Our solar physics group needs a coronagraph telescope on a two-axis pointing gimbal, to work on the outside of the space station. It will follow the Sun through each orbit and photograph the faint corona beside the disc. Only one will be built, for our own experiment.

The station's robot carries it to its site, so it needs something to grip and to sight on. There it must clamp itself to the platform under remote command. The optics must be shut off from dirt when not observing. The station must be able to cut all motion power through two independent lines. It works in vacuum, passing between full Sun and shadow about every 90 minutes.

A precision machine shop will make it. Its lathe swings 600 mm, and there is no money for production moulds or dies.

| Need | Target or limit |
|---|---|
| Quantity | 1 a year |
| Corona to image | 3 to 8 solar radii, 393 to 423 nm |
| Travel about the vertical | at least 280° |
| Travel in elevation | at least −20° to +35° |
| Slewing, both axes | 2°/s |
| Pointing at the Sun | within 1 arcminute |
| Radius swept, every part at its worst | 1,100 mm |
| Mass | 260 kg |
| Supply | 120 V DC, 160 W |
| Launch | 8 g steady; first mode at least 50 Hz |
| Crew kick | 550 N·m at the platform seat |
| Launch carrier | eight M16 bolts on a 390 mm circle |
| Platform stud, 5 mm off the seat's centre | 32 mm head on an 18 mm neck; underside of head 73 mm above the seat |
| Hardware cost | 1.2 million euros, with qualification of bought drives |

**Design reasoning**

**How long the telescope may be**

A coronagraph has to hide the disc without lighting its own optics. An occulter behind the first lens would let the full Sun fall on that lens, and its scatter would drown the corona. I put the occulter out in front, so that the objective stands in shadow.

The occulter is 55 mm across and 570 mm ahead of the mirror round the objective. The Sun subtends 0.0093 rad, so the full shadow there is 55 − 570 × 0.0093 = 49.7 mm, over a 47 mm hole. That leaves 1.35 mm each side, or 8 arcminutes of pointing error.

A longer baffle would show more of the inner corona, but the swept radius forbids it. The door's hinge is 644 mm from the vertical axis, and the door reaches 340 mm beyond it, so it sweeps 984 mm. Doubling the occulter's distance would add 570 mm and break the 1,100 mm limit. The price is a dim inner field: I estimate that 4% of the pupil sees the corona at 3 solar radii and 39% at 8.

**A fork, not an arm**

The telescope could hang from one arm beside the elevation drive. At 8 g its 65 kg pulls with 5.1 kN. With 212 mm from the reducer's seat to the telescope's middle, that puts 1.1 kN·m on the drive's bearing. A fork carries the telescope at both ends and centres it over the azimuth axis.

The fork is milled from one block of 6061, 590 mm over its toes and 566 mm high, with triangular windows. An eight-sided cage, 340 mm across, turns between its legs and holds the 300 mm tube on six titanium feet. The far bearing, 80 × 125 × 22 mm, floats 2 mm each way, so the elevation reducer alone locates the axis.

Elevation runs from −23° to +40°. Nose down, the door would meet the drive electronics at 29°. I estimate that a runaway stops at −26.5°, and the metal stop behind the rubber acts at −27°, which leaves 2°. With the end at −25° that stop would act only at −29°, with no clearance left. Nose up, the telescope's main box would meet the fork at 45°.

**One motor for both axes**

In orbit the drives have inertia, friction and cables to move, but no weight. With some 80 kg·m² on the azimuth axis, rotor included, reaching 2°/s in one second takes 3 N·m. Testing on the ground rules: 50 N·m holds 65 kg with its centre 78 mm off the axis. A 0.85 kg trim mass at the tail moves that centre by about 7 mm; the balance itself is still to be measured.

Each axis has a frameless motor of 1.45 N·m/A behind a hollow 160 to 1 strain wave reducer. At 0.43 A the motor gives 100 N·m before losses; I count on half, for cold grease. At 2°/s it turns at 5.6 rad/s and generates 8 V of the 28 V available. The reducers are rated at 294 and 402 N·m.

Both axes share motor, brake and encoder, because qualification is a large part of the cost aim and each further type would have to pass it. The 18-bit encoder steps by 5 arcseconds. The bearings' outer seats on both axes are titanium, which expands nearly as the bearings do.

The door has a 3 N·m gear motor and each filter wheel a stepper. In orbit both face only friction and small inertias.

**Launch**

Two release locks hold the fork's toes and a third holds a lever on the elevation trunnion. The two toe locks lie on one line, so the azimuth bearing takes the moment about it: 117 kg × 8 × 9.81 = 9.2 kN, at about 0.39 m, is 3.6 kN·m. That is why azimuth has the larger reducer. I take its static rating as 10 kN·m, to be confirmed by its maker. I estimate that its output face stays shut to 4.9 kN·m.

**A pedestal that fits the shop**

The pedestal's foot is 816 mm across, too wide to turn in a 600 mm lathe. I have it spun from 4 mm 5052 sheet instead, with eight laser-cut ribs and a 12 mm top ring welded on. The ring is faced and drilled after welding, because welding would spoil any earlier face.

Most other metal parts are milled or turned from 6061, which needs no special tooling. The drive box stands on the plate behind the pedestal.

**Clamping to the platform**

A motor, geared 5 to 1, turns an M10 lead screw that drives a forked bronze wedge under the stud's head. A rigid wedge would clamp unpredictably if the stud stood slightly high or low, so the wedge runs on a seat over two disc springs. They hold the clamp between 7.0 and 8.6 kN for a stud 0.3 mm off either way. At 7.0 kN the 340 to 430 mm seat opens at 7.0 × (0.215² + 0.170²) / (4 × 0.215) = 0.611 kN·m. The stud stands 5 mm off centre, which takes 7.0 × 0.005 = 0.035 kN·m off that in the worst direction and leaves 0.576. But DIN 2093 lets such springs fall 7.5% short, to 0.533, so they must be shimmed up to 7.0 kN.

**Cables across a turning joint**

Slip rings would allow endless turning, but the travel is less than a turn and they would be one more item to qualify. A flat spiral of three turns under a hood winds onto a 120 mm drum instead. The cables then rise through the hollow azimuth drive. One branch serves the elevation drive; the other passes a second wrap and the far trunnion into the telescope. At the junction blocks each lead has its own keyed plug, so a drive can be unplugged alone.

**Power and heat**

A converter makes 28 V. Two transistor stages in series are to feed the drives, each held on by its own station line. Losing either line will remove motor power and close the spring-applied brakes.

The elevation drive's radiator, 346 × 164 mm of silvered film, sheds 0.0567 × 0.8 × 459 = 21 W at 27 °C. Less 6 W taken in from full Sun, 15 W is left for about 1 W of motor loss and 12 W of brake. The 2 W to spare must also cover the Earth's infrared, which still has to be worked out. Five 15 W heaters protect the drives, boxes and optics when the rest is off.

**Order of assembly**

1. Build both actuators on the bench.
2. Fit the berthing ring and latch to the plate, then the drive electronics and the pedestal.
3. Lower in the azimuth actuator and bolt on the fork.
4. Push the elevation actuator into its leg from inside, then fit cage, trunnion and far bearing.
5. Build and focus the optical tube aside, slide it whole through the cage onto two bottom feet, then fit the other four.
6. Add door, sensors, the telescope's own boxes, radiators, robot grips and the remaining blankets.

Two hatches reach the focus screws and plugs. The blankets are taped and peel off.

**Check against the brief**

| Target | Verdict |
|---|---|
| One a year | met; a spinning former and simple rubber moulds, but no production tooling |
| 3 to 8 solar radii, 393 to 423 nm | filters met; field open, since 8 radii falls about 6.4 mm off centre at the camera, whose sensor size must still be fixed; very dim at 3 radii, exposure to be tested |
| Azimuth 280° | met, 320° |
| Elevation −20° to +35° | met, −23° to +40° |
| 2°/s | met, at 8 V of the 28 V available |
| 1 arcminute | errors of sensors, drives and thermal bending to be summed, then tested |
| Swept radius 1,100 mm | met, 984 mm with the door swinging |
| 260 kg | met, 220 kg |
| 120 V, 160 W | voltage met; power missed, since the loads alone add up to 160 W and the converter's own loss comes on top. The boards must keep some loads from running together; which ones, and what observing time that costs, has to be worked out from the measured loss |
| 8 g steady | not shown: the azimuth bearing carries 3.6 kN·m, its reducer's rating to be confirmed, but the locks, fork, pedestal and screws still need their sums |
| First mode 50 Hz | missed: about 20 Hz estimated |
| Kick of 550 N·m | missed by hand sum in the worst direction if the springs are weak, 533 N·m; shimmed to 7.0 kN they give 576 N·m, only 5% in hand, so the clamp force must be measured |
| Carrier bolts and stud | bolts met, eight 17.5 mm holes on 390 mm; the stud fits its 33 mm bore and 19 mm slot, but a flat head would bear on one edge, as the 1 in 20 wedge falls 32 / 20 = 1.6 mm across it; the slope must move to the wedge's underside and to the round seat below it, which must then be kept from turning, and the bedding be tested |
| Robot handling | four grips and three sight targets fitted; fit to be tested |
| Shutting off the optics | met by a bolted door with a labyrinth lip, 10 mm deep and 1 mm clear |
| Two stop lines | not in the model yet: the drives' two lines and two more for the berthing motor have an inlet, but the boards are drawn without their circuits, which must also cut the door and filter wheels; then to be tested |
| Clamping by remote command | not yet: the motor-driven wedge has switches that report it shut or open, but lacks the new bearings and its command circuit |
| Vacuum, Sun and shadow | temperatures to be calculated for every drive and box, then tested |
| Cost | not costed; shared drives and plain machining serve it, but quotes must be summed before release |

The first mode is the serious shortfall: 50 Hz takes (50 / 20)² = 6.25 times the stiffness, and more as mass is added. Before release the locks, fork and pedestal must be stiffened, and the fork also locked to the deck off the toes' line, so that the azimuth bearing no longer resists rocking alone; all this within the 40 kg left under the mass limit. A modal calculation and the launcher's coupled-loads analysis must then confirm the result. The model still has the locks, fork and pedestal unstiffened, with no lock off the toes' line, and its boards still lack the means to keep loads from running together.

At its full 2 A the berthing motor, stalled against its end stop, would push with up to 12 kN. Its 17 × 40 × 12 mm ball bearing bears only about 2.4 kN along the shaft, half its rating at rest. With the driver set to 0.7 A, 12 × 0.7 / 2 = 4.2 kN of push is left, and 0.66 N·m, twice the 0.33 N·m that the clamp takes. That is still too much push, so angular contact bearings of that size must replace the model's two, set against each other with the present 0.4 mm of end play shimmed out.

design.py (build123d, millimetres) builds the pieces and their assembly, and ends with product, the parts list, where each made piece names the folder of its shop programs. Part 1 of 6:

FILE: design.py
"""CODEX: a solar coronagraph on a two-axis gimbal for the outside of the space station."""

import math
import random
from collections import defaultdict
from typing import NamedTuple

from build123d import *


X, Y, Z = Vector(1, 0, 0), Vector(0, 1, 0), Vector(0, 0, 1)
CUT, KEEP = Mode.SUBTRACT, Mode.INTERSECT
FLIP = Rot(180, 0, 0)


class Screws(NamedTuple):
    """A pattern of like screws. Each seat lies under a head, with its z axis pointing out of the work."""

    size: int
    length: int
    seats: list
    kind: str = "Screw"

    def on(self, *frames):
        return self._replace(seats=[frame * seat for frame in frames for seat in self.seats])

    def within(self, frame):
        return self.on(frame.inverse())


class Reducer(NamedTuple):
    """A hollow strain wave unit by its data sheet; z = 0 is the seat of its flange."""

    body: tuple  # diameter, bottom, top
    flange: tuple  # diameter, thickness
    output: tuple  # diameter, height of its face
    input: tuple
    shaft: tuple  # bore, diameter
    flange_screws: Screws
    output_screws: Screws
    input_screws: Screws


def polar(radius, angle, *z):
    return (radius * math.cos(math.radians(angle)), radius * math.sin(math.radians(angle)), *z)


def circle(d, count, z, start=0):
    return [polar(d / 2, start + 360 * k / count, z) for k in range(count)]


def grid(xs, ys, zs):
    return [(x, y, z) for x in xs for y in ys for z in zs]


def both(half):
    return (-half, half)


def widened(limits, by):
    return (limits[0] - by, limits[1] + by)


def facing(way, points):
    return [Location(Plane(point, z_dir=way)) for point in points]


def radial(d, count, z, start=0):
    return [Rot(0, 0, start + 360 * k / count) * Pos(d / 2, 0, z) * Rot(0, 90, 0) for k in range(count)]


def frame(origin, x_dir, z_dir):
    return Location(Plane(origin, x_dir, z_dir))


def station(x):
    """A section of the telescope: x to the far side, y up, z toward the tail."""
    return frame((x, 0, 0), Y, X)


# ---------------------------------------------------------------- Sizes

# Metric screws, ISO 4762 and ISO 7380
PITCH = {3: 0.5, 4: 0.7, 5: 0.8, 6: 1, 8: 1.25, 10: 1.5, 16: 2}
CLEARANCE = {3: 3.4, 4: 4.5, 5: 5.5, 6: 6.6, 8: 9, 10: 11}
HEAD = {3: 5.5, 4: 7, 5: 8.5, 6: 10, 8: 13, 10: 16}
KEY = {3: 2.5, 4: 3, 5: 4, 6: 5, 8: 6, 10: 8}
SLIP, WIDE_SLIP, PRESS = 0.04, 0.12, 0.08  # on the diameter of a pilot, of a drive's pilot, and of a pressed shank
PIN_PRESS = 0.03  # the hole that grips an m6 pin is reamed so much under size
JOURNAL, BONDED = 0.01, 0.02  # a bearing's k5 journal, and the H7 seat in which it is bonded or slides
CENTRED, SEAT_PLAY = 0.02, 0.1  # on the diameter of a pilot that centres a bearing, and of a spigot in the tube
GLASS_CELL = 1.03  # a cell is so much wider than its glass; the silicone between them takes up their unequal expansion
DOWEL_D, DOWEL_L = 6, 16
CLOTH, QUILT = 2, 6  # blankets are beta cloth over aluminised film, drawn as one layer
FILM_T = 0.5  # tapes and radiator films, with their adhesive

# Skeleton
PLATE_Z, DECK_Z, ELEVATION_Z = 200, 484, 985
AZIMUTH_POSE = -24
AZIMUTH_TRAVEL = 320  # all that the bumper leaves of a turn
ELEVATION_ENDS = (-23, 40)  # the metal stops act 4 past them; nose down, the door would meet the drive box at 29; nose up, the main box the fork at 45
DOOR_TRAVEL = 180

# Adapter plate and berthing ring
PLATE_X, PLATE_Y, PLATE_T = (-758, 410), (-555, 461), 60
PLATE_CLIP = (-550, -320)  # the front left corner is cut from this x to this y
PLATE_SKIN, PLATE_RIB, PLATE_RIM, PLATE_CELL, PLATE_CELL_R = 8, 6, 8, 195, 20
PLATE_PAD_Y = -420  # the rib over the drive block is widened to this y
PLATE_DIAGONAL = 20  # four ribs that run out from the middle over the ring's screws
PORT_D, LEAD_PORT_D, SMALL_PORT_D = 25, 18, 12  # cable ports; the plugs pass before the split grommets go in
TRUNK_D, LINK_D, MOTOR_LEAD_D, SIGNAL_D, LEAD_D = 8, 6, 5, 4, 2.5  # feed and return share a jacket; only the earth and the resistors have single wires
PEDESTAL_PORTS, CONVERTER_PORT = [(-250, 216), (-216, 250)], (-540, -95)
GUIDE_PINS, GUIDE_PIN_D, GUIDE_PIN_L, GUIDE_PIN_IN = [(397, -390), (397, 195)], 8, 60, 16
RING_D, RING_BORE, RING_WALL, RING_FLANGE, RING_H = 430, 340, 6, 10, PLATE_Z - PLATE_T
RING_SCREWS = Screws(10, 30, facing(-Z, circle(2 * PLATE_CELL, 8, RING_H - RING_FLANGE)))
STRAP_SCREWS = Screws(5, 8, facing(-Y, grid((-75, 135), [PLATE_Y[0]], [PLATE_Z - PLATE_T / 2])))
HANDLING_HOLES = Screws(8, PLATE_RIM, facing(-Y, grid((-295, 353), [PLATE_Y[0]], [PLATE_Z - PLATE_T / 2])))
PLATE = Pos(0, 0, PLATE_Z)
EARTH_LUG, LUG_PALM, LUG_TUBE, LUG_BARREL, EARTH_WASHER = Pos(-520, -312) * Rot(0, 0, 180), (4.3, 8, 1.6), (2.6, 4.2), (7, 14), (4.1, 7.6, 0.9)
EARTH_SCREW = Screws(4, 8, [EARTH_LUG * Pos(0, 0, LUG_PALM[2] + EARTH_WASHER[2])])
HATCH, HATCH_HOLE, HATCH_D, HATCH_T = Pos(-97, 285, -PLATE_SKIN) * FLIP, 120, 156, 2  # hand hole to the pedestal's plugs
HATCH_SCREWS = Screws(4, 8, facing(Z, circle(140, 4, HATCH_T)), "Button screw")

# Drive block of the berthing bolt
BLOCK = frame((5, -450, 72), X, -Y)
BLOCK_X, BLOCK_Y, BLOCK_DEEP, BLOCK_ROOM, BLOCK_EAR, BLOCK_EAR_T = (-138, 62), (-58, 68), 52, 36, 30, 12
MODULE, PINION_TEETH, IDLER_TEETH, WHEEL_TEETH, BACKLASH, GEAR_Z = 1, 20, 28, 100, 0.1, (-18, -6)
IDLER_X, GEAR_CENTRES = -MODULE * (IDLER_TEETH + WHEEL_TEETH) / 2, MODULE * (PINION_TEETH + 2 * IDLER_TEETH + WHEEL_TEETH) / 2
PINION_HUB_D, PINION_HUB_Z, WHEEL_HUB_D, WHEEL_HUB_Z = 17, 4, 40, -32
IDLER_HUB_D, IDLER_ROOM, IDLER_PIN_D, IDLER_PIN_L, IDLER_BORE = 16, 20, 8, 32, 8.1
GEAR_COVER_T, CAP_SIDE, CAP_T = 8, 72, 15
BOLT_BEARING, BOLT_END_PLAY = (17, 40, 12), 0.4  # 6203; the inner one slides in its seat
BOLT_D, BOLT_FLAT, BOLT_Z = 22, 10, (-90, 24)
NEMA23_SIDE, NEMA23_PITCH, NEMA23_PILOT, NEMA23_L, NEMA23_FLANGE, NEMA23_SHAFT = 56.4, 47.14, 38.1, 76, 5, (8, 21, 3.5)
ENCODER_CAP_SIDE, ENCODER_CAP_L = 66, 40
MOTOR_PAD, MOTOR_PAD_R = (82, 88, 2), 8
BERTHING_MOTOR = Pos(-GEAR_CENTRES, 0, GEAR_COVER_T + MOTOR_PAD[2])
COVER_DOWELS, CAP_DOWELS = [(-112, 56, 0), (40, -49, 0)], grid([0], both(27), [0])
BLOCK_SCREWS = Screws(8, 25, facing(-Y, grid((BLOCK_X[0] - BLOCK_EAR / 2, BLOCK_X[1] + BLOCK_EAR / 2), [BLOCK_Y[1] - BLOCK_EAR_T], [-40])))
GEAR_COVER_SCREWS = Screws(5, 16, facing(Z, grid((-129, 53), (-49, 52), [GEAR_COVER_T])))
CAP_SCREWS = Screws(5, 25, facing(Z, [*grid(both(27), both(27), [CAP_T]), (29, 0, CAP_T)])).on(Pos(0, 0, GEAR_COVER_T))
NEMA23_SCREWS = Screws(4, 12, facing(Z, grid(both(NEMA23_PITCH / 2), both(NEMA23_PITCH / 2), [NEMA23_FLANGE])))
PINION_GRUB = Screws(4, 5, facing(X, [(NEMA23_SHAFT[2] + 5, 0, -2)]), "Set screw")
WHEEL_GRUB = Screws(6, 10, facing(X, [(BOLT_FLAT + 10, 0, -25)]), "Set screw")

# Berthing latch, drawn shut: a forked wedge under the head of the platform's stud, on whose axis the origin lies
LATCH = Pos(BLOCK.position.X, 0, BLOCK.position.Z)
STUD_HEAD, STUD_NECK = 33, 19  # room for a stud of 32 with a neck of 18
WEDGE_HALF, WEDGE_Y, WEDGE_Z, WEDGE_NUT_L, WEDGE_SLOPE, WEDGE_TRAVEL, OVERTRAVEL = 24, (-46, 22), both(10), 22, 1 / 20, 40, 6
LATCH_HALF, LATCH_WALL, LATCH_R, LATCH_EAR, LATCH_EAR_T = 32, 8, 9, 55, 12
LATCH_ROOM_Y, LATCH_TOP, LATCH_FLOOR = (WEDGE_Y[0] - WEDGE_TRAVEL, WEDGE_Y[1] + OVERTRAVEL), RING_H - LATCH.position.Z, (-27, -10.5)
# The wedge runs on a seat, which two disc springs in series press against the housing with 7.0 kN. Shut, it sinks the seat off that stop and clamps with 7.8 kN;
# a stud that is 0.3 high or low makes it 7.0 or 8.6 kN
WEDGE_SEAT_D, WEDGE_SEAT_COLLAR, WEDGE_SEAT_SUNK = 47, (80, 6), 0.3
DISC_BORE, DISC_D, DISC_T, DISC_H = 41, 80, 3, 4.15  # DIN 2093 B 80, which is 5.3 high when free
DISC_TOP = LATCH_FLOOR[0] - WEDGE_SEAT_SUNK - WEDGE_SEAT_COLLAR[1]
DISC_FLOOR, DISC_GUIDE, DISC_WASHER = DISC_TOP - 2 * DISC_H, 3, (63, 80, 1)
SPRING_CAP_HALF, SPRING_CAP_Z = 47, -56
SPRING_CAP_SCREWS = Screws(6, 40, facing(-Z, grid(both(23), both(46), [SPRING_CAP_Z])))
WEDGE_MAGNET, REED_D, REED_L, REED_GAP, REED_NUT = frame((-WEDGE_HALF, -31, 0), Y, -X), 8, 38, 1, (13, 6.8)
REEDS = [Pos(-REED_GAP, y) * WEDGE_MAGNET for y in (0, -WEDGE_TRAVEL)]  # they report the wedge shut and open
REED_PORT = radial(RING_BORE + 2 * RING_WALL, 1, LATCH.position.Z, 197)[0]
LATCH_SCREWS = Screws(8, 25, facing(-Z, grid(both(46), both(46), [RING_H - LATCH_EAR_T]))).within(LATCH)
LEAD_SCREW_D, LEAD_SCREW_L, LEAD_SCREW_IN, JAM_NUT = 10, 360, 20, (16, 8.4)

# Pedestal
DECK = Pos(0, 0, DECK_Z)
DECK_D, DECK_T, DECK_WINDOW_D, DECK_WINDOW_PCD = 520, 20, 96, 350
CONE_T, CONE_TOP_R, CONE_FOOT_R, CONE_FLANGE_R, CONE_HOLE, CONE_BEND = 4, 215, 376, 408, 344, 12
TOP_RING_D, TOP_RING_BORE, TOP_RING_T, TOP_RING_PCD = 430, 356, 12, 386
CONE_H = DECK_Z - DECK_T - TOP_RING_T - PLATE_Z
RIBS, RIB_T, RIB_DEEP, RIB_FOOT, RIB_SNIPE = 8, 5, 40, 24, 10  # one under each spoke of the deck
CONE_SCREWS = Screws(6, 12, facing(Z, circle(790, 16, CONE_T, 11.25)))
DECK_SCREWS = Screws(8, 30, facing(-Z, [at for aside in both(5) for at in circle(TOP_RING_PCD, RIBS, CONE_H - CONE_T, aside)]))  # one on each side of a rib
CONE_DOWELS, DECK_DOWELS = circle(790, 2, 0, 45), circle(TOP_RING_PCD, 2, 0, 90)
SKIRT_ROWS = [(z, -r, r, -r, r, 2) for z, r in ((8, 424), (14, 423), (36, 409), (100, 358), (190, 292), (226, 268), (256, 260), (283, 259.5))]
HEM_R, HEM_Z, SKIRT_BUTTON = 262, (258, 283), Rot(0, 0, 260) * Pos(263.3, 0, 247) * Rot(0, 80, 0)
GUSSET_R, GUSSET_H, GUSSET_W, GUSSET_ANGLES = (115, 190), 42, 30, (2, 184)
GUSSET_SCREWS = Screws(5, 16, facing(Z, grid((143, 163), [0], [7])))

# Actuators; z = 0 is the seat of the reducer's flange. Both have the same motor, brake and encoder. Only the azimuth's neck shows
NECK_D, NECK_Z, NECK_BORE, DRIVE_PILOT, DRIVE_END = 230, (-11, 38), 180, 170, -51
STATOR_D, STATOR_BORE, STATOR_Z, WINDING_D, WINDING_H, ROTOR_D, ROTOR_BORE, ROTOR_Z = 115, 87, (-88, -63), (89.6, 109.4), 6.5, 85.8, 72, (-90, -61)
MOTOR_D, MOTOR_FLANGE_D, MOTOR_FLANGE_T, MOTOR_END, MOTOR_LEAD_Z = 140, 168, 8, -117, -99
ROTOR_BEARING, ROTOR_BEARING_Z = (70, 90, 10), -112  # 6814
HUB_D, HUB_BORE, HUB_FLOOR, HUB_TAIL_D, HUB_END, DOG_W = 78, 63, -54, 68, -131, 8
BRAKE_END, BRAKE_DISC_D, BRAKE_DISC_Z, BRAKE_PILOT, BRAKE_PILOT_H = -141, 106, (-128, -122), 85, 2.5
TAIL_BEARING, TAIL_BEARING_Z, ENCODER_Z = (40, 52, 7), -146, -151  # 6808
WAVE_H, WAVE_FREE = 2, 3.5  # the reducer alone locates both shafts: the outer rings of these two bearings slide, each on a wave spring
ROTOR_SPRING, TAIL_SPRING = (85, 89.5, 0.5, 6), (47.5, 51.5, 0.4, 4)  # bore, diameter, thickness, waves; 70 and 35 N as fitted
ENCODER_D, ENCODER_W, ENCODER_HUB_D, ENCODER_H, READER_X, READER_W = 81.49, 10, 56, 18, (40.95, 65.95), 35
FLANGE_D, FLANGE_Z, OUTPUT_PILOT, OUTPUT_PILOT_H, OUTPUT_PCD, MOUNT_PCD = 178, 42, 60, 4, 128, 205
CABLE_TUBE_D, CABLE_TUBE_BORE, CABLE_TUBE_HEAD, CABLE_TUBE_END, CABLE_TUBE_PRESS = 42, 34, 48, -170, 0.06
ENCODER = Pos(0, 0, ENCODER_Z) * FLIP
MOUNT_SCREWS = Screws(6, 30, facing(Z, circle(MOUNT_PCD, 12, 9, 15)))
HUB_SCREWS = Screws(4, 10, facing(-Z, circle(55, 6, HUB_FLOOR)))
UNIT_40 = Reducer((140, -40, 25), (175, 14), (118, 30), (64, -48), (46, 55), Screws(6, 25, facing(Z, circle(158, 12, 14))), Screws(6, 12, facing(Z, circle(88, 12, 35))), HUB_SCREWS)
MOTOR_SCREWS = Screws(5, 16, facing(-Z, circle(155, 6, DRIVE_END - MOTOR_FLANGE_T)))
BRAKE_SCREWS = Screws(5, 45, facing(-Z, circle(126, 4, ENCODER_Z, 45)))
READER_SCREWS = Screws(3, 12, facing(Z, grid([READER_X[0] + 17], both(14), [6.8])))
ENCODER_GRUBS = Screws(4, 8, radial(ENCODER_HUB_D, 4, 14)[:2], "Set screw")
DOWELS = circle(OUTPUT_PCD, 2, 0)

# The two launch locks lie on one line, and the azimuth actuator bears the moment about it: it has the larger reducer and wider rings of screws
AZIMUTH_DRIVE = Pos(0, 0, DECK_Z - NECK_Z[0])
UNIT_45 = Reducer((160, -44, 27), (195, 16), (134, 32), (70, -52), (52, 62), Screws(6, 30, facing(Z, circle(180, 18, 16)), "A286 screw"),
                  Screws(8, 20, facing(Z, circle(100, 12, 41)), "A286 screw"), Screws(4, 8, facing(-Z, circle(61, 6, -56, 30))))
AZIMUTH_BORE, AZIMUTH_PILOT, AZIMUTH_FLANGE_D, FORK_PILOT, FORK_PILOT_H, FORK_PCD = 198, 194, 196, 140, 8, 178
INPUT_RING_T = 13  # it fits the rotor hub to the larger unit
MOTOR_DROP = UNIT_40.input[1] - UNIT_45.input[1] + INPUT_RING_T
AZIMUTH_MOTOR = AZIMUTH_DRIVE * Pos(0, 0, -MOTOR_DROP)
AZIMUTH_MOUNT_SCREWS = Screws(6, 30, facing(Z, circle(214, 18, 5, 10)), "A286 screw")
FORK_DOWELS = circle(FORK_PCD, 2, 0)

# Azimuth frame, a fork
FORK_Z = DECK_Z - NECK_Z[0] + FLANGE_Z
FORK = Pos(0, 0, FORK_Z) * Rot(0, 0, AZIMUTH_POSE)
AXIS_H = ELEVATION_Z - FORK_Z
CAGE_HALF, CAGE_CORNER, CAGE_WALL, CAGE_X = 170, 85, 14, 120  # elevation frame, an eight-sided cage
LEG_IN = CAGE_HALF + FLANGE_Z - NECK_Z[0]
LEG_OUT, LEG_R, LEG_FLAT = LEG_IN + 40, 118, 40
BEAM_HALF, BEAM_H, BEAM_FLAT, TOE_Y, TOE_H = 75, 40, 90, 295, 62
CHORD, TRUSS_RIB, TRUSS_R = 16, 12, 11
BEAM_SLOT_X, BEAM_SLOT_Y = both(45), (100, 205)
LEG_WINDOW, LEG_SIDE_WINDOW = [(-52, 204), (52, 204), (0, 300)], [(64, 210), (84, 322), (12, 306)]
LEG_PORTS = [polar(118, angle) for angle in (270, 255)]
FORK_SCREWS = Screws(8, 30, facing(Z, circle(FORK_PCD, 12, CHORD, 15)))  # those that pass through the beam are longer
FORK_FLANGE_SCREWS = FORK_SCREWS._replace(seats=[seat for seat in FORK_SCREWS.seats if abs(seat.position.X) > BEAM_HALF])
FORK_BEAM_SCREWS = Screws(8, 55, [seat * Pos(0, 0, BEAM_H - CHORD) for seat in FORK_SCREWS.seats if abs(seat.position.X) < BEAM_HALF])
ELEVATION_DRIVE = frame((0, -CAGE_HALF - FLANGE_Z, AXIS_H), X, Y)
NEAR_LEG, FAR_LEG = frame((0, -LEG_OUT, AXIS_H), X, -Y), frame((0, LEG_OUT, AXIS_H), -X, Y)
FAR_LEG_INSIDE = frame((0, LEG_IN, AXIS_H), X, -Y)
NEAR_BLANKET_X, FAR_BLANKET_X, LEG_BLANKET_Y = both(110), (-158, 110), (-372, -116)

# Far hub and cable wraps
IDLER_BEARING, IDLER_FLOAT = (80, 125, 22), 2  # 6016; its outer ring slides so far each way, and the reducer alone locates the axis
SEAT_D, SEAT_T, SEAT_DEEP = 224, 8, 22
WRAP_H, WRAP_FLOOR, WRAP_WALL, WRAP_HOLE, WRAP_PORT_Z = 44, 6, 3, 116, 22
WRAP_PORT = radial(SEAT_D, 1, WRAP_PORT_Z, 270)[0]
TRUNNION_FLANGE_D, TRUNNION_FLANGE_T, TRUNNION_D, TRUNNION_BORE = 140, 12, 88, 50
TRUNNION_L = LEG_OUT + SEAT_T + WRAP_H + 1 - CAGE_HALF
TRUNNION_PORT = radial(IDLER_BEARING[0] + JOURNAL, 1, LEG_OUT + SEAT_T - CAGE_HALF + WRAP_PORT_Z)[0]
WRAP_LID_T, LEVER_T, LEVER_BLOCK_T = 2, 10, 16
IDLER_SCREWS = Screws(6, 25, facing(Z, circle(MOUNT_PCD, 6, WRAP_FLOOR)))
LEVER_SCREWS = Screws(5, 20, facing(Z, circle(65, 6, LEVER_T)))
LEVER = Pos(0, 0, TRUNNION_L + WRAP_LID_T)
CLIP_W, CLIP_Z, CLIP_X, CLIP_T, WRAP_R = 12, 6.4, 13, 3, 76
CLIP_SCREWS = Screws(5, 8, facing(Z, [(CLIP_X, 0, CLIP_T)]))
ELEVATION_CLIP = Rot(0, 0, 210) * Pos(WRAP_R, 0, WRAP_FLOOR)
UNDER_PLATE_Y, DRIVE_TRUNK_X = CLIP_X - 2 * PLATE_CELL, -620
PLATE_CLIPS = [Pos(DRIVE_TRUNK_X, 240), *(frame((x, UNDER_PLATE_Y, -PLATE_T), -Y, -Z) for x in (-2 * PLATE_CELL, 0))]
FORK_CLIPS = [frame((0, -LEG_IN, 188), -X, Y), frame((0, LEG_IN, 188), X, -Y)]

# Azimuth wrap: a flat spiral under a hood, from a clip on the plate to a drum on the drive's tube. It winds up after 320 degrees and is spread after -150
SPIRAL_R, SPIRAL_ANGLE, SPIRAL_END = (132, 76), 1080, 225  # it ends at that angle of the fork
AZIMUTH_WRAP, WRAP_DRUM = PLATE * Rot(0, 0, AZIMUTH_POSE + SPIRAL_END - SPIRAL_ANGLE), PLATE * Rot(0, 0, AZIMUTH_POSE)
AZIMUTH_CLIP = Pos(SPIRAL_R[0], 0)
WRAP_HOOD_D, WRAP_HOOD_BORE, WRAP_HOOD_ROOM, WRAP_HOOD_H, WRAP_HOOD_GATE = 296, 272, 28, 31, (-88, 20)
WRAP_HOOD_SCREWS = Screws(4, 40, facing(Z, circle((WRAP_HOOD_D + WRAP_HOOD_BORE) / 2, 5, WRAP_HOOD_H, 22)))
WRAP_TUBE_END, WRAP_GAP = -186, 2  # the drum runs so far from plate and hood
WRAP_DRUM_D, WRAP_DRUM_WALL, WRAP_DRUM_Z, WRAP_DRUM_GATE, WRAP_HUB_L = 120, 6, (WRAP_GAP, 48), (238, 290), 15
WRAP_HUB_Z, GLAND_L, GLAND_SQUEEZE = AZIMUTH_MOTOR.position.Z + WRAP_TUBE_END - PLATE_Z, 14, 0.5
WRAP_GRUBS = Screws(4, 8, radial(ENCODER_HUB_D, 4, WRAP_HUB_Z + 8)[:2], "Set screw")
BORE_TRUNKS, BORE_LEADS = grid([0], both(6), [0]), grid([10], both(3), [0])

# Junctions, with one round push-pull socket for each lead, and survival heaters
LEAD_PLUG, TRUNK_PLUG, JUNCTION_H = (10, 5, 26), (15, 2.5, 38), 20  # diameter, depth in the socket as drawn, length that stands out
JUNCTION, LARGE_JUNCTION = (90, 32, JUNCTION_H), (90, 46, JUNCTION_H)
JUNCTION_SOCKETS, LARGE_JUNCTION_SOCKETS = facing(Z, grid((-14, 1, 16, 31), both(7.5), [JUNCTION_H])), facing(Z, grid((-22.5, -7.5, 7.5, 22.5), (-15, 0, 15), [JUNCTION_H]))
TRUNK_SOCKET, LARGE_TRUNK_SOCKET = Pos(-32, 0, JUNCTION_H), frame((-LARGE_JUNCTION[0] / 2, 0, JUNCTION_H / 2), Y, -X)
LINK_SOCKETS = facing(-Y, grid((-22, 0, 22), [-LARGE_JUNCTION[1] / 2], [JUNCTION_H / 2]))
JUNCTION_SCREWS, LARGE_JUNCTION_SCREWS = (Screws(3, 25, facing(Z, [(side * (length / 2 - 4), side * (width / 2 - 4), height) for side in both(1)])) for length, width, height in (JUNCTION, LARGE_JUNCTION))
PEDESTAL_JUNCTION = PLATE * Pos(-60, 174)
HEATER, THERMOSTAT = (60, 25, 1), (24, 14, 7)
AZIMUTH_HEATER = DECK * Rot(0, 0, 90) * Pos(138, 0, -DECK_T) * FLIP

# Drum over the elevation drive, and the radiator under it; z = 0 is the leg's outer face
DRUM_D, DRUM_L, DRUM_END_T, DRUM_TUBE_D, DRUM_WALL, DRUM_SPIGOT = 290, 129, 6, 280, 4, 14
DRUM_BACK_SCREWS = Screws(6, 16, facing(Z, circle(MOUNT_PCD, 6, DRUM_END_T)))
DRUM_SCREWS = [Screws(4, 10, radial(DRUM_TUBE_D, 4, z, 45), "Button screw") for z in (DRUM_END_T + 7, DRUM_L - DRUM_END_T - 7)]
DRUM_JUNCTION, ELEVATION_HEATER = Pos(0, 104, DRUM_END_T), Rot(0, 0, -60) * Pos(0, 104, DRUM_END_T)
DRUM_PLAY, SEAM = 0.5, (-89.95, 269.95)  # the shell is rolled from cut sheet, which sets its girth, and welded along the underside
DRUM_FITTING, DRUM_TARGET = Pos(-12, 4, DRUM_L), Pos(-14, 72, DRUM_L)
FITTING_WINDOW = (82, 64)
DRUM_TABS = [(-116, 18), (-102, 34), (-88, 34), (-74, 12), (-60, 20), (-46, 34), (-32, 36), (-18, 10), (-4, 8), (10, 8)]  # angle, length past the rim
TAB_W, TAB_ROOT, FRINGE_LINING = 27, 122, [(134, -92), (158, -80), (180, -108), (178, -132), (152, -136), (140, -118)]
DRUM_BUTTONS, LEG_BUTTON = [(-96, -6), (68, 0), (-9, -88)], (56, -149)
DRUM_TAPE_ANGLES, DRUM_TAPE_W = (82, 112), 25
FLAP_ANGLE, FLAP_R, FLAP_W, FLAP_DEEP = 52, (84, 166), 108, 110
RADIATOR_W, RADIATOR_H, RADIATOR_T, FILM_WINDOW = 348, 166, 4, 12
POST_L, POST_D, POST_BORE, POST_FLANGE_D, POST_FLANGE_T = 133, 104, 80, 136, 8
RADIATOR_POST = Pos(0, -298)
POST_SCREWS = Screws(5, 16, facing(Z, circle(120, 4, POST_FLANGE_T, 45)))
RADIATOR_SCREWS = Screws(5, 12, facing(Z, circle(92, 6, RADIATOR_T, 30)))
GOLD_FOLDS = [(-80, 0.5), (-125, 0.5), (-160, -10), (-200, 2), (-232, -8), (-290, -8)]
GOLD_OUTLINE = [(-82, -325), (-82, -160), (-122, -122), (-168, -160), (-204, -190), (-262, -150), (-276, -156), (-270, -262), (-232, -325)]
GOLD_T, GOLD_TAG = 1, [(-302, -140), (-260, -110), (-236, -144), (-236, -180), (-272, -180)]

# Launch locks; the origin is the pivot, x points outward, and the arm is drawn released
LOCK_R, LOCK_DROP, LOCK_ARM, LOCK_SWING = 325, 34, 118, 110
LOCK_HALF, LOCK_GAP, LOCK_FOOT_X, LOCK_FOOT_T, LOCK_CHEEK_X, LOCK_CHEEK_Z = 35, 23, -130, 18, (-50, 13), -15
ARM_FACE, ARM_BACK, ARM_ROOT_BACK, ARM_TAIL, ARM_NECK, ARM_NOTCH = 7, -7, -13, -24, 13, (14, 6.5)
PIVOT_D, ARBOR_D, STOP_D, STOP_AT = 8, 12, 6, -18
SPRING_WIRE, SPRING_R, SPRING_PITCH, SPRING_WIND, SPRING_LEG, SPRING_Y, SPRING_PRELOAD = 1.6, 8, 1.8, 2224, 24, 9, 20
QUENCH_R = 0.5  # inside corners of hardened pieces
CONE_D, CONE_TIP_D, CONE_TIP, CONE_SHANK = 36, 26, 10, (14, 3)
CUP_PLATE, CUP_D, CUP_H, CUP_FLOOR, CUP_SHANK_D = (104, 58, 8), 52, 20, 12, 30
NUT_D, NUT_L, NUT_THREAD, NUT_NOSE, NUT_WELL = 32, 34, 16, 10, 35  # release nut
CUP_X = TOE_Y - LOCK_R
LEVER_R, LEVER_LOCK_X = 190, 148
ARM = Rot(0, LOCK_SWING - 90, 0)
STOP_PIN = ARM * Pos(STOP_AT, -LOCK_HALF, ARM_FACE + STOP_D / 2) * Rot(-90, 0, 0)
LOCK_ANGLES = (0, 180)
LOCKS = [Rot(0, 0, angle) * Pos(LOCK_R, 0, DECK_Z - LOCK_DROP) for angle in LOCK_ANGLES]
ELEVATION_LOCK = FAR_LEG * Pos(LEVER_LOCK_X, -LEVER_R, -LOCK_DROP)
TOE_CUPS = [frame((0, side * TOE_Y, DECK_Z - LOCK_DROP + LOCK_ARM - FORK_Z), X, Y * side) for side in both(1)]
LEVER_CUP = frame((LEVER_LOCK_X + CUP_X, -LEVER_R, LEG_OUT - LOCK_DROP + LOCK_ARM - CAGE_HALF - TRUNNION_L - WRAP_LID_T), Y, X)
LOCK_SCREWS = Screws(8, 25, facing(Z, grid((-104, -76), both(20), [LOCK_DROP + LOCK_FOOT_T - 8])))
CUP_SCREWS = Screws(5, 16, facing(Z, grid(both(42), both(19), [CUP_PLATE[2]])))
RELEASE_BOLT = Screws(6, 30, facing(-Z, [(LOCK_ARM, 0, -1)]))  # as locked: it turns freely in arm and cone, and goes 7.4 into the release nut
CATCHER, CATCHER_D, CATCHER_BORE, CATCHER_ROOM, CATCHER_H, CATCHER_FLANGE = Pos(LOCK_ARM, 0, ARM_BACK) * FLIP, 16, 12.5, 11.5, 13, (30, 2)
CAUGHT_BOLT = RELEASE_BOLT._replace(seats=[CATCHER * Pos(0, 0, CATCHER_ROOM - RELEASE_BOLT.size)])
BOLT_WASHER = (6.4, 12, 1.6)  # ISO 7089
BOLT_SPRING_D, BOLT_SPRING_L, BOLT_SPRING_WELL = (7, 8), 15.4, 8.5  # draws the freed bolt back with 4.3 N, and holds it there with 1.7 N
CATCHER_SCREWS = Screws(3, 20, facing(Z, circle(22, 2, CATCHER_FLANGE[1], 90)))
CONE_SEAT = Pos(LOCK_ARM, 0, ARM_FACE)
EAR_SLOPE, EAR_AT, EAR_BUTTON = 50, (1, -45), (-6, 54)
EAR = Pos(EAR_AT[0], 0, EAR_AT[1]) * Rot(0, -EAR_SLOPE, 0)
EAR_OUTLINE = [(-22, -4), (26, -4), (26, 12), (68, 39), (22, 93), (-16, 63), (-22, 12)]

# Bumpers and limit switches
BUMPER_ANGLE, BUMPER_R = -45, 299
BUMPER = Rot(0, 0, BUMPER_ANGLE) * Pos(BUMPER_R, 0, DECK_Z)
BUMPER_X, BUMPER_Y, BUMPER_Z, BUMPER_FOOT = both(31), both(70), (-16, 47), (-100, 30, 10)
PAD_W, PAD_H, PAD_T, PAD_SUNK, PAD_Z = 30, 40, 22, 12, 19
BUMPER_SCREWS = Screws(6, 20, facing(Z, grid((-86, -54), both(17), [BUMPER_FOOT[2]])))
PADS = [frame((0, side * (BUMPER_Y[1] - PAD_SUNK), PAD_Z), X, Y * side) for side in both(1)]
PAD_PLATE, PAD_PLATE_CORNER, BUMPER_BUTTON = (60, 54, 2), 6, (-48, 18)
PAD_PLATES = [pad * Pos(0, 0, PAD_SUNK) for pad in PADS]
PAD_PLATE_SCREWS = Screws(4, 8, facing(Z, grid(both(23), both(16), [PAD_PLATE[2]])), "Button screw")
STRIKER_L, STRIKER_W, STRIKER_H, STRIKER_MAGNET = 90, 18, 32, 22
STRIKER_HEAD_L, STRIKER_FLARE = 32, 19  # the flanks of its head meet the pads flat
STRIKER_SCREWS = Screws(5, 20, facing(Z, grid((8, 38), [0], [12.5])))
AZIMUTH_STRIKER, ELEVATION_STRIKER = frame((0, 222, 0), Y, -Z), frame((-72, CAGE_HALF, 0), -X, Y)
BUFFER_D, BUFFER_Z, BUFFER_POST_D, BUFFER_FOOT_D = 36, (22, 42), 16, 24  # rings and pads are 80 Shore A
BUFFER_SCREWS = Screws(6, 45, facing(Z, [(0, 0, BUFFER_Z[1] - 8)]))
BUFFERS = [FAR_LEG_INSIDE * Pos(polar(101, 180 - end)) for end in widened(ELEVATION_ENDS, 16)]  # met 0.5 degrees past the ends
MAGNET_D, MAGNET_T = 6, 3
HALL_X, HALL_Y, HALL_H = both(6), both(10), 14
HALL_SCREWS = Screws(3, 20, facing(Z, grid([0], both(6.5), [HALL_H])))
AZIMUTH_ENDS = (BUMPER_ANGLE + 180 - AZIMUTH_TRAVEL / 2, BUMPER_ANGLE + 180 + AZIMUTH_TRAVEL / 2)
AZIMUTH_TRIPS = widened(AZIMUTH_ENDS, 2)  # a switch trips 5 mm before the magnet is over it: past the range, short of the bumper
AZIMUTH_LIMITS = [Rot(0, 0, angle) * Pos(244, 0, DECK_Z) for angle in AZIMUTH_TRIPS]
ELEVATION_LIMITS = [FAR_LEG_INSIDE * Rot(0, 0, 180 - end) * Pos(95, 0) for end in widened(ELEVATION_ENDS, 3)]
LIMIT_PORT_R = 160  # their leads go down through the deck's windows
LIMIT_PORTS = [polar(LIMIT_PORT_R, angle) for angle in AZIMUTH_TRIPS]

# Boxes on the plate
DRIVE_BOX_X, DRIVE_BOX_Y, DRIVE_BOX_DEEP = both(108), (0, 270), 90
BOX_WALL, BOX_FLOOR, BOX_SOLE, BOX_R, BOX_ROOM_R, LID_T = 4, 8, 12, 6, 24, 3
DRIVE_BOX = frame((-350, 362, PLATE_Z), -X, Y)  # its lid faces away from the pedestal
DRIVE_BOX_PORTS, DRIVE_BOX_INLET = [(0, 0, 64), (-40, 0, 45)], (DRIVE_BOX_X[1], 40, 45)
DRIVE_BOX_HEATER, DRIVE_BOX_BUTTON = Pos(40, 34, BOX_FLOOR), (83, 254)
DRIVE_BOX_SCREWS = Screws(6, 20, facing(-Y, grid(both(74), [-PLATE_SKIN], (20, 65))))
DRIVE_LID_SCREWS = Screws(4, 10, facing(Z, grid(both(100), (8, 262), [DRIVE_BOX_DEEP + LID_T])), "Button screw")
FOIL_CAP = [(-108, 0), (-108, 14), (-76, 16), (-12, 52), (60, 16), (108, 12), (108, 0)]
BOARD_T, BOARD_EDGE, STANDOFF_H = 1.6, 5, 8
AXIS_BOARD, POWER_BOARD, INSTRUMENT_BOARD = (130, 80), (140, 100), (112, 124)
AXIS_BOARDS = [Pos(0, y, BOX_FLOOR) for y in (100, 200)]
AXIS_HEADERS = {"bus in": (54, 2), "bus out": (-54, 2), "actuator": (0, -31), "heater": (48, -28)}
POWER_HEADERS = {"supply": (-32, -25), "station": (0, -25), "resistors": (30, -28), "berthing": (46, -8), "drives": (20, 24), "safety": (0, -41), "wedge": (58, -26)}
INSTRUMENT_HEADERS = {"bus": (-36, 32), "motors": (0, 32), "sensors": (36, 32), "camera": (-34, 50), "heater": (40, 50)}
CONVERTER_X = (-750, -505)
CONVERTER_SECTION = [(-292, 0), (-292, 76), (-140, 168), (-60, 168), (-60, 0)]  # y, height over the plate
CONVERTER_WALL_T, CONVERTER_COVER_T, CONVERTER_BEND = 12, 2, 4
CONVERTER_WALLS = [PLATE * station(x) for x in (CONVERTER_X[0], CONVERTER_X[1] - CONVERTER_WALL_T)]
CONVERTER_WALL_SCREWS = Screws(5, 16, facing(-Y, grid((-250, -100), [-PLATE_SKIN], [CONVERTER_WALL_T / 2])))
CONVERTER_COVER_SCREWS = Screws(4, 10, facing(-X, [(-294, 40, 6)]) + facing(X, grid([-58], (30, 130), [6])), "Button screw")
CONVERTER_INLET, CONVERTER_OUTLET = (-294, 40, 195), (-58, 56, 130)
CONVERTER_PORTS = facing(-X, [CONVERTER_INLET]) + facing(X, [CONVERTER_OUTLET])
MODULE_X, MODULE_Y, MODULE_H, MODULE_FLANGE = both(80), both(36), 36, 4
CONVERTER_MODULE, POWER_BOARD_AT = PLATE * Pos(-645, -232), PLATE * Pos(-640, -125)
MODULE_SCREWS = Screws(4, 12, facing(Z, grid(both(74), both(28), [MODULE_FLANGE])))
PANEL = PLATE * Pos(-539, -365)  # the station's connectors
PANEL_W, PANEL_H, PANEL_FOOT, PANEL_T = 90, 105, 36, 5
PANEL_SCREWS = Screws(5, 12, facing(Z, grid(both(28), [26], [PANEL_T])))
SOCKETS, SOCKET_THREAD = facing(-Y, [*grid(both(22), [0], [78]), (0, 0, 46)]), 16  # power, data and safety lines
GUIDE_POST, GUIDE_POST_D, GUIDE_POST_H, GUIDE_FLANGE_D, GUIDE_FLANGE_T = PLATE * Pos(-600, -325), 30, 180, 60, 4
GUIDE_CONE_D, GUIDE_CONE_H, GUIDE_RIB, GUIDE_PILOT = (38, 18), 38, 5, (20, 3)
GUIDE_CONE_SCREWS = Screws(4, 10, facing(Z, circle(44, 4, GUIDE_FLANGE_T, 45)))
GUIDE_SCREWS = Screws(8, 20, facing(-Z, [(0, 0, -PLATE_SKIN)]))

# Fixtures for the station's robot
STAND = PLATE * Pos(-338, -462) * Rot(0, 0, -30)
STAND_SECTION, STAND_H, STAND_TILT = (80, 60), 118, 42
STAND_HEAD = Pos(0, 0, STAND_H) * Rot(STAND_TILT, 0, 0)
HEAD_OUTLINE, HEAD_T = [(-140, -52), (92, -52), (92, 48), (-70, 48), (-70, 78), (-140, 78)], 22
STAND_SCREWS = Screws(8, 20, facing(-Z, grid(both(27), both(17), [-PLATE_SKIN])))
HEAD_SCREWS = Screws(8, 25, facing(Z, grid(both(18), (-20, 14), [12])))
STAND_DOWELS, HEAD_DOWELS = grid(both(32), [0], [0]), grid(both(26), [-3], [0])
H_FIXTURE, SQUARE_FIXTURE, STAND_TARGET = Pos(-106, 12, HEAD_T), Pos(0, -4, HEAD_T), Pos(60, -4, HEAD_T) * Rot(0, 0, 90)
H_SIZE, H_RAIL, H_DETENTS = (58, 118, 16), (34, 106, 28), (-32, 0, 32)
SQUARE_BASE, SQUARE_SIDE, SQUARE_H, SQUARE_BORE = (52, 80, 8), 34, 44, 21
TARGET_SIZE, TARGET_RING, TARGET_POST = (68, 48, 4), (24, 32), (12, 22)
FITTING_FLANGE, FITTING_D, FITTING_H, FITTING_BORE = (70, 30, 6), 42, 26, 24
H_SCREWS = Screws(4, 16, facing(Z, grid(both(23), (-36, 0, 36), [9])))
SQUARE_SCREWS = Screws(4, 16, facing(Z, grid(both(18), both(31), [SQUARE_BASE[2]])))
TARGET_SCREWS = Screws(3, 8, facing(Z, grid(both(27), both(17), [TARGET_SIZE[2]])))
FITTING_SCREWS = Screws(4, 10, facing(Z, grid(both(27), [0], [FITTING_FLANGE[2]])))

# Load resistors on their sink
SINK = PLATE * Pos(177, -571) * Rot(0, 0, -47)
SINK_W, SINK_L, SINK_H, FIN_H, FIN_PITCH, FIN_GAP = 90, 295, 22, 15, 6.5, 5
RESISTOR_L, RESISTOR_W, RESISTOR_H, RESISTOR_FOOT = 88, 26, 24, (46, 3)
RESISTORS = [Pos(0, 32 + 77 * k, SINK_H) for k in range(4)]
RESISTOR_SCREWS = Screws(3, 6, facing(Z, [(0, y, RESISTOR_FOOT[1]) for y in both(18)]))
SINK_SCREWS = Screws(4, 30, facing(Z, grid([0], (70, 225), [SINK_H])))
EDGE_TAPES, EDGE_TAPE_OUTLINE = [frame((145, PLATE_Y[0], PLATE_Z), X, -Y), PLATE * Pos(346, -486)], [(0, 0), (20, -38), (48, -38), (28, 0)]

# Wrapped umbilicals, rows of x, y, height over the plate and radius
UMBILICAL = [(-590, -500, 70, 34), (-602, -562, 54, 52), (-542, -600, 38, 52), (-475, -600, 34, 38), (-395, -602, 28, 52), (-322, -590, 46, 30),
             (-240, -588, 62, 50), (-180, -590, 20, 38), (-186, -586, -30, 34), (-245, -584, -54, 32), (-305, -592, -60, 27), (-400, -580, -56, 32), (-476, -578, -36, 27)]
UMBILICAL_END = [(-490, -574, -42, 20), (-518, -576, -44, 28), (-550, -576, -42, 27), (-574, -574, -38, 16)]
SIDE_UMBILICAL = [(-626, -385, 165, 22), (-647, -395, 118, 36), (-668, -412, 66, 30), (-692, -434, 40, 26), (-698, -440, -4, 38), (-690, -450, -52, 44), (-680, -464, -76, 28)]
UMBILICAL_TIES = (3, 5, 10)

# Telescope; the origin is where the axes cross, and x points to the tail
TELESCOPE = FORK * Pos(0, 0, AXIS_H)
NEAR_HUB, FAR_HUB = frame((0, -CAGE_HALF, 0), X, -Y), frame((0, CAGE_HALF, 0), -X, Y)
CAGE_SCREWS = Screws(6, 25, facing(-Z, circle(OUTPUT_PCD, 8, -CAGE_WALL, 22.5)))
CAGE_TRUSS = [[(-80, -44), (80, -44), (0, 36)], [(-102, -44), (-14, 44), (-102, 44)], [(102, -44), (102, 44), (14, 44)]]
TUBE_D, TUBE_WALL, TUBE_X = 300, 6, (-615, 470)
TUBE_R, TUBE_BORE = TUBE_D / 2, TUBE_D - 2 * TUBE_WALL
TUBE_SEAT, TUBE_JOINT = 292, (-44, -38)  # two seamless lengths, bored at both ends, meet on the bulkhead's flange
MAST_X = -10
TUBE_HATCHES, TUBE_HATCH_X, TUBE_HATCH_ANGLES = (187, 362), both(50), (65, 115)  # hand holes to the bench's plugs, the inner occulter and the focus screws
TUBE_HATCH_SCREWS = Screws(4, 8, [radial(TUBE_D + 2 * HATCH_T, 1, x, angle)[0] for x in widened(TUBE_HATCH_X, 7) for angle in TUBE_HATCH_ANGLES], "Button screw")
# Three feet at each end of the cage; the tube is lowered on the two at the bottom. Each foot is keyed across by a dowel in the cage and a pin in the tube
FOOT_L, FOOT_W, FOOT_T, FOOT_R = 34, 60, 6, CAGE_HALF - CAGE_WALL / 2
FRONT_FEET, REAR_FEET = [frame((-CAGE_X, 0, 0), way, -X) for way in (-Z, -Y, Z)], [frame((CAGE_X, 0, 0), way, X) for way in (-Z, -Y, Y)]
FOOT_CAGE_SCREWS = Screws(5, 16, facing(Z, grid([FOOT_R], (*both(10), *both(24)), [FOOT_T])))
FOOT_TUBE_SCREWS = Screws(5, 16, facing(X, grid([TUBE_R + FOOT_T], both(17), (17, 28))))
FOOT_DOWELS, FOOT_PIN, FOOT_PIN_L, FOOT_PIN_OUT = [(FOOT_R, 0, 0)], frame((TUBE_R, 0, 22), Y, X), 10, 3
END_T, FRONT_T, FRONT_SPIGOT, REAR_SPIGOT, SPIGOT_BORE = 12, 14, 20, 16, 270
APERTURE, APERTURE_Z, FRONT_RING_BORE, FRONT_PORT = 104, -5, 200, polar(112, 156)
LIP_D, LIP_H = (262, 270), 10  # stands in the door's recess, as a labyrinth
FRONT_SCREWS = Screws(4, 12, radial(TUBE_D, 6, TUBE_X[0] + FRONT_SPIGOT / 2, 0), "Button screw").on(station(0))
REAR_SCREWS = Screws(4, 12, radial(TUBE_D, 6, TUBE_X[1] - REAR_SPIGOT / 2, 0), "Button screw").on(station(0))

# Split silicone seals close every cable port of the telescope to light and dust, and grip the cables. Each has its port's diameter and the cables' x, y and diameter
SEALS = {
    "Trunk seal": (PORT_D, [(0, 0, TRUNK_D), (-8, 0, SIGNAL_D)]),
    "Link seal": (PORT_D, [*grid((7, 0, -7), [0], [LINK_D]), (0, -7, MOTOR_LEAD_D)]),
    "Camera seal": (PORT_D, [(6, 0, MOTOR_LEAD_D), (0, 0, SIGNAL_D), (-5, 0, LEAD_D)]),
    "Single seal": (LEAD_PORT_D, [(0, 0, SIGNAL_D)]),
    "Twin seal": (LEAD_PORT_D, grid(both(2), [0], [LEAD_D])),
    "Fourfold seal": (LEAD_PORT_D, grid(both(2), both(2), [LEAD_D])),
}
SEAL_SQUEEZE, THIN_SEAL_SQUEEZE = 1.8, 1.3  # on the diameter; less where four bores leave little rubber
TRUNK_PORT, LINK_PORT, CAMERA_PORT, MAST_PORT = (station(x) * radial(TUBE_D, 1, 0, angle)[0] for x, angle in ((0, 0), (372, 176), (371, 158), (MAST_X, 90)))
SUN_PORT, DOOR_PORT = (station(x) * radial(TUBE_BORE - 0.9, 1, 0, angle)[0] * FLIP for x, angle in ((-556, 197), (-555, 28)))  # sealed from inside
TUBE_PORTS = {"Trunk seal": TRUNK_PORT, "Link seal": LINK_PORT, "Camera seal": CAMERA_PORT, "Single seal": MAST_PORT}
NOSE_PORTS = {"Twin seal": SUN_PORT, "Single seal": DOOR_PORT}
LANES = {"Single seal": Pos(polar(100, 28)), "Fourfold seal": Pos(-100, 0)}  # the leads to the nose run straight through the bulkhead and each vane
LID_PORT = Pos(-8, 0)  # the wrap lid caps the trunnion

# Optics. The occulter's shadow covers the objective, which images its edge on the inner occulter. Field lens and collimator image the objective
# on the Lyot stop, between the filters; the relay lens puts the corona from 3 to 8 solar radii on 13 mm of the camera. The sunbeam, 8 W and at most 110 across,
# passes clear of the vanes to the mirror round the objective, which sends it out again under the occulter. The umbra is 49.7 across at the mirror's hole.
# First light is at 2.2 solar radii; 4% of the pupil sees the corona at 3 radii, 10% at 4 and 39% at 8
ROD_PCD, ROD_D, ROD_L, ROD_IN, SPACER_D, SPACER_L = 240, 6, 565, 12, 14, 132
VANE_D, VANE_T, VANE_HOLES = 262, 2, {"Front vane": 116, "Middle vane": 122, "Rear vane": 128}
BAFFLE_RING_BORE, BAFFLE_RING_T = 220, 5  # it ends the baffle, and slides in the bulkhead's spigot
RODS = circle(ROD_PCD, 3, 0, 90)
SPIDER_X, SPIDER_ARM, SPIDER_T, SPIDER_HOLE, SPIDER_ANGLE = TUBE_X[0] + FRONT_SPIGOT, 5, 5, 124, 90
OCCULTER_D, OCCULTER_L, OCCULTER_PILOT = (50, 55), 28, 12
OCCULTER_SCREWS = Screws(4, 12, facing(Z, circle(26, 3, SPIDER_T, 30)))

BULKHEAD_X, BULKHEAD_T, BULKHEAD_FLANGE = TUBE_JOINT[1], REAR_SPIGOT, TUBE_JOINT[1] - TUBE_JOINT[0]
BULKHEAD_SCREWS, JOINT_SCREWS = (Screws(4, 12, radial(TUBE_D, 6, x), "Button screw").on(station(0)) for x in (TUBE_JOINT[1] + REAR_SPIGOT / 2, TUBE_JOINT[0] - REAR_SPIGOT / 2))
MIRROR_D, MIRROR_HOLE, MIRROR_T, MIRROR_FOCUS, MIRROR_OFF_AXIS = 130, 47, 14, 570, 40
MIRROR_SCREWS = Screws(4, 25, facing(Z, circle(100, 3, BULKHEAD_T, 90)))
OBJECTIVE, FIELD_LENS, COLLIMATOR, RELAY_LENS = (50, 11.4, 4.2), (40, 10, 4.2), (40, 8.5, 2.5), (25, 5.7, 2.1)  # diameter, edge, crown
BENCH_X, BENCH_Y, BENCH_Z = (BULKHEAD_X + BULKHEAD_T + 0.5, TUBE_X[1]), both(80), (-100, -85)
BENCH_NOSE, BENCH_DOWELS = station(BENCH_X[0]) * Pos(0, sum(BENCH_Z) / 2) * FLIP, grid(both(50), [0], [0])  # they slide in the bulkhead
BENCH_REAR_SCREWS = Screws(6, 16, facing(X, grid([TUBE_X[1] + 5.5], both(50), [sum(BENCH_Z) / 2])))
MOUNT_W, MOUNT_T, COLLIMATOR_CELL, INNER_OCCULTER_D, INNER_OCCULTER_T = 76, 20, 10, 19.8, 1  # the occulter's image is 19.4 across
FIELD_STOP, INNER_ARM = 34, 3  # they hide the images of the aperture's edge, 35.7, and of the spider's arms, 1.85
MOUNT_FOOT, MOUNT_FOOT_T = 56, 8
SHROUD_D, SHROUD_WALL, SHROUD_L, SHROUD_IN = 45, 3, 53, 4  # it laps over the camera's nose without touching
FOCUS_TRAVEL, CENTRING_TRAVEL = 8, 1.2  # the mounts' feet and the inner occulter slide under their screws
LYOT, LYOT_STOP, LYOT_W, LYOT_FOOT = station(280), 19.4, 40, 18  # it leaves a pupil of 44.8
LYOT_SCREWS = Screws(3, 8, facing(Y, grid(both(12), [BENCH_Z[1] + VANE_T], [12])))
FIELD_MOUNT, RELAY_MOUNT = station(169), station(352)
LENS_MOUNT_SCREWS = Screws(5, 20, facing(Y, grid(both(48), [BENCH_Z[1] + MOUNT_FOOT_T], [MOUNT_T / 2])))
INNER_OCCULTER_SCREWS = Screws(3, 6, facing(-Z, circle(63, 3, -INNER_OCCULTER_T, 90)))
FILTER_D, FILTER_T, FILTER_R, FILTER_CELLS, FILTER_CLEAR = 25.4, 3, 45, 5, 22
WHEEL_D, WHEEL_Z, WHEEL_BOSS, WHEEL_INDEX, WHEEL_STAND_T, WHEEL_STAND_FOOT = 130, (25, 31), (20, 9), polar(54, 3.5 * 360 / FILTER_CELLS), 6, 16
NEMA17_SIDE, NEMA17_PITCH, NEMA17_PILOT, NEMA17_L, NEMA17_SHAFT = 42.3, 31, 22, 34, (5, 24, 2)
WHEEL_STANDS = [frame((244, -FILTER_R, 0), Y, X), frame((316, FILTER_R, 0), -Y, -X)]
WHEEL_STAND_SCREWS = Screws(5, 25, facing(-Y, grid((-18, 40), [BENCH_Z[0]], [WHEEL_STAND_FOOT / 2])))
NEMA17_SCREWS = Screws(3, 10, facing(Z, grid(both(NEMA17_PITCH / 2), both(NEMA17_PITCH / 2), [WHEEL_STAND_T])))
FILTER_GRUB = Screws(4, 8, facing(X, [(NEMA17_SHAFT[2] + 8, 0, 17)]), "Set screw")
WHEEL_HALL = Pos(*WHEEL_INDEX, WHEEL_STAND_T)
BENCH_JUNCTION, BENCH_HEATER = Pos(112, 57, BENCH_Z[1]), Pos(420, 56, BENCH_Z[1])
CAMERA_SIDE, CAMERA_L, COOLER_SIDE, COOLER_T = 70, 44, 40, 3.2
CAMERA_SPACER = (4.2, 7.5, 4)  # four take the screws' pull, and leave the cooler only the squeeze of a soft pad; four more insulate the heads
CAMERA_GAP = CAMERA_SPACER[2]
CAMERA = station(TUBE_X[1] - CAMERA_GAP)
CAMERA_SCREWS = Screws(4, 20, facing(Z, grid(both(27), both(22), [3 * CAMERA_GAP])))

# Door
DOOR_D, DOOR_T, DOOR_SKIN, DOOR_CROWN, DOOR_RECESS = 296, 14, 3, 16, LIP_D[1] + 2
DOOR_X = TUBE_X[0] - FRONT_T - DOOR_T
HINGE = Pos(-615, 190, 0)
KNUCKLE_HALF, KNUCKLE_Z, HINGE_HALF, LUG_T, LUG_R, MOTOR_PLATE_T = 14, (-37.8, 36), 40, 6, 22, 6
HINGE_BASE_X, HINGE_BASE_Y = (36, 86), -22
DOOR_MOTOR = Pos(0, 0, HINGE_HALF + MOTOR_PLATE_T) * FLIP
DOOR_MOTOR_D, DOOR_MOTOR_L, DOOR_MOTOR_BOSS, DOOR_SHAFT = 36, 110.5, 22, (8, 20, 3)
BUSH, HINGE_PIN_D, HINGE_PIN_L, HINGE_PIN_IN, HINGE_PLAY = (8, 12, 8, 16, 2), 10, 24, 15, 0.06
DOOR_SCREWS = Screws(5, 20, facing(-X, grid([-KNUCKLE_HALF - DOOR_T], [0], both(12))))
MOTOR_PLATE_SCREWS = Screws(4, 12, facing(Z, grid((46, 76), [HINGE_BASE_Y - 10], [HINGE_HALF + MOTOR_PLATE_T])))
HINGE_SCREWS = Screws(4, 25, facing(Y, grid((48, 76), [HINGE_BASE_Y], both(20))))
DOOR_MOTOR_SCREWS = Screws(3, 12, facing(Z, circle(28, 4, MOTOR_PLATE_T, 45)))
DOOR_GRUB = Screws(4, 8, facing(X, [(DOOR_SHAFT[2] + 8, 0, 30)]), "Set screw")
MOUTH = station(TUBE_X[0] + APERTURE_Z)  # the floor of the front ring, with the door's bolt and its switch
SOLENOID, SOLENOID_L, SOLENOID_W, SOLENOID_H, SOLENOID_FOOT = Pos(-126, 0) * Rot(0, 180, 0), 40, 18, 19, (38, 3)
DOOR_BOLT_D, DOOR_BOLT_OUT, DOOR_BOLT_STROKE, PLUNGER_D, PLUNGER_Z = 4, 14, 6, 8, (-24, -4)
DOOR_BOLT = SOLENOID * Pos(0, 0, 14) * Rot(0, 90, 0)
SOLENOID_SCREWS = Screws(3, 10, facing(Z, grid([-12], both(14), [SOLENOID_FOOT[1]])))
DOOR_SWITCH = Rot(0, 0, 136) * Pos(116, 0) * Rot(0, 0, 90) * FLIP

# Sun sensors, and the fixture deck over the nose
SUN_BRACKET = station(-585)
SUN_PLATE_X, SUN_PLATE_Y, SUN_PLATE_T, SUN_BODY_X, SUN_BODY_HALF, SUN_BODY_L = (-226, -160), (-50, 80), 6, -172, 36, 66
SUN_SENSORS, SUN_SENSOR_D, SUN_SENSOR_L = [Pos(-194, -18) * FLIP, Pos(-191, 48) * FLIP], 40, 120
SUN_BRACKET_SCREWS = Screws(4, 30, facing(-X, grid([SUN_BODY_X], both(26), (16, 48))))
SUN_PLATE_SCREWS = Screws(4, 12, facing(-Z, grid([-160], both(18), [0])))
SUN_SENSOR_SCREWS = Screws(3, 12, facing(-Z, grid([0], both(13), [-SUN_PLATE_T])))
SUN_TRUSS = [[(10, -13), (34, 0), (10, 13)], [(20, 20), (50, 4), (50, 20)], [(20, -20), (50, -20), (50, -4)]]
HOOD_ROWS = [(0, -28, 28, -29, 29, 4.5), (20, -28, 28, -29, 29, 4.5), (90, -27, 27, -28, 28, 4), (136, -23, 23, -22, 26, 3.5)]
NOSE_DECK_X, NOSE_DECK_HALF, NOSE_DECK_Z, NOSE_DECK_T, NOSE_DECK_LIP = (-592, -432), 60, 216, 4, (-405, -16)
NOSE_SADDLES, NOSE_SADDLE_HALF, SADDLE_T = [station(-566), station(-476)], 54, 15
NOSE_SADDLE_SCREWS = Screws(5, 30, facing(Y, grid(both(20), [TUBE_R + 22], [SADDLE_T / 2])))
NOSE_DECK_SCREWS = Screws(4, 10, facing(Y, grid(both(44), [NOSE_DECK_Z + NOSE_DECK_T], [SADDLE_T / 2])), "Button screw")
NOSE_DECK = Pos(0, 0, NOSE_DECK_Z)
NOSE_FITTING, NOSE_TARGET = Pos(-532, 0, NOSE_DECK_T) * Rot(0, 0, 90), Pos(-468, 0, NOSE_DECK_T) * Rot(0, 0, 90)

# Mast with the star tracker
MAST = Pos(MAST_X, 0, CAGE_HALF)
MAST_H, MAST_FOOT, MAST_BASE, MAST_TOP, MAST_HALF_W, MAST_T = 250, 97, 64, 38, 54, 3
MAST_SCREWS = Screws(5, 12, facing(Z, grid(both(79), both(40), [MAST_T])))
TRACKER_SIDE, TRACKER_L, BAFFLE_D, BAFFLE_H = 56, 90, 42, 40
TRACKER_SCREWS = Screws(3, 8, facing(Z, grid(both(20), both(22), [MAST_T])))
MAST_ROWS = [(3, -88, 88, -98, 98, 6), (24, -88, 88, -98, 98, 6), (150, -76, 82, -92, 92, 6), (215, -62, 66, -82, 82, 5), (252, -44, 48, -66, 66, 5)]

# Boxes and radiator on the tail
SIDE_SADDLES, SIDE_SADDLE_HALF, SIDE_PANEL_Y, SIDE_PANEL_T = [station(310), station(415)], 90, -160, 8
SIDE_SADDLE_SCREWS = Screws(5, 12, facing(-X, grid([SIDE_PANEL_Y + 5.5], both(24), [SADDLE_T / 2])))
SIDE_PANEL_SCREWS = Screws(5, 12, facing(-X, grid([SIDE_PANEL_Y - 2.5], both(76), [SADDLE_T / 2])))
SIDE_PANEL = frame((370, SIDE_PANEL_Y - SIDE_PANEL_T, 0), X, -Y)
SIDE_PANEL_OUTLINE = [(-72, -150), (76, -150), (76, 40), (86, 40), (86, 166), (54, 166), (54, 198), (-72, 198)]
MAIN_BOX, MAIN_BOX_X, MAIN_BOX_Y, MAIN_BOX_DEEP = Pos(2, -57), both(68), both(88), 62
MAIN_BOX_PORT, COOLER_BOX_PORT = (0, 69), (0, 64)
SIDE_PANEL_PORTS = [MAIN_BOX * Pos(MAIN_BOX_PORT), Pos(COOLER_BOX_PORT)]
MAIN_BOX_SCREWS = Screws(4, 16, facing(Z, grid(both(24), both(40), [BOX_FLOOR])))
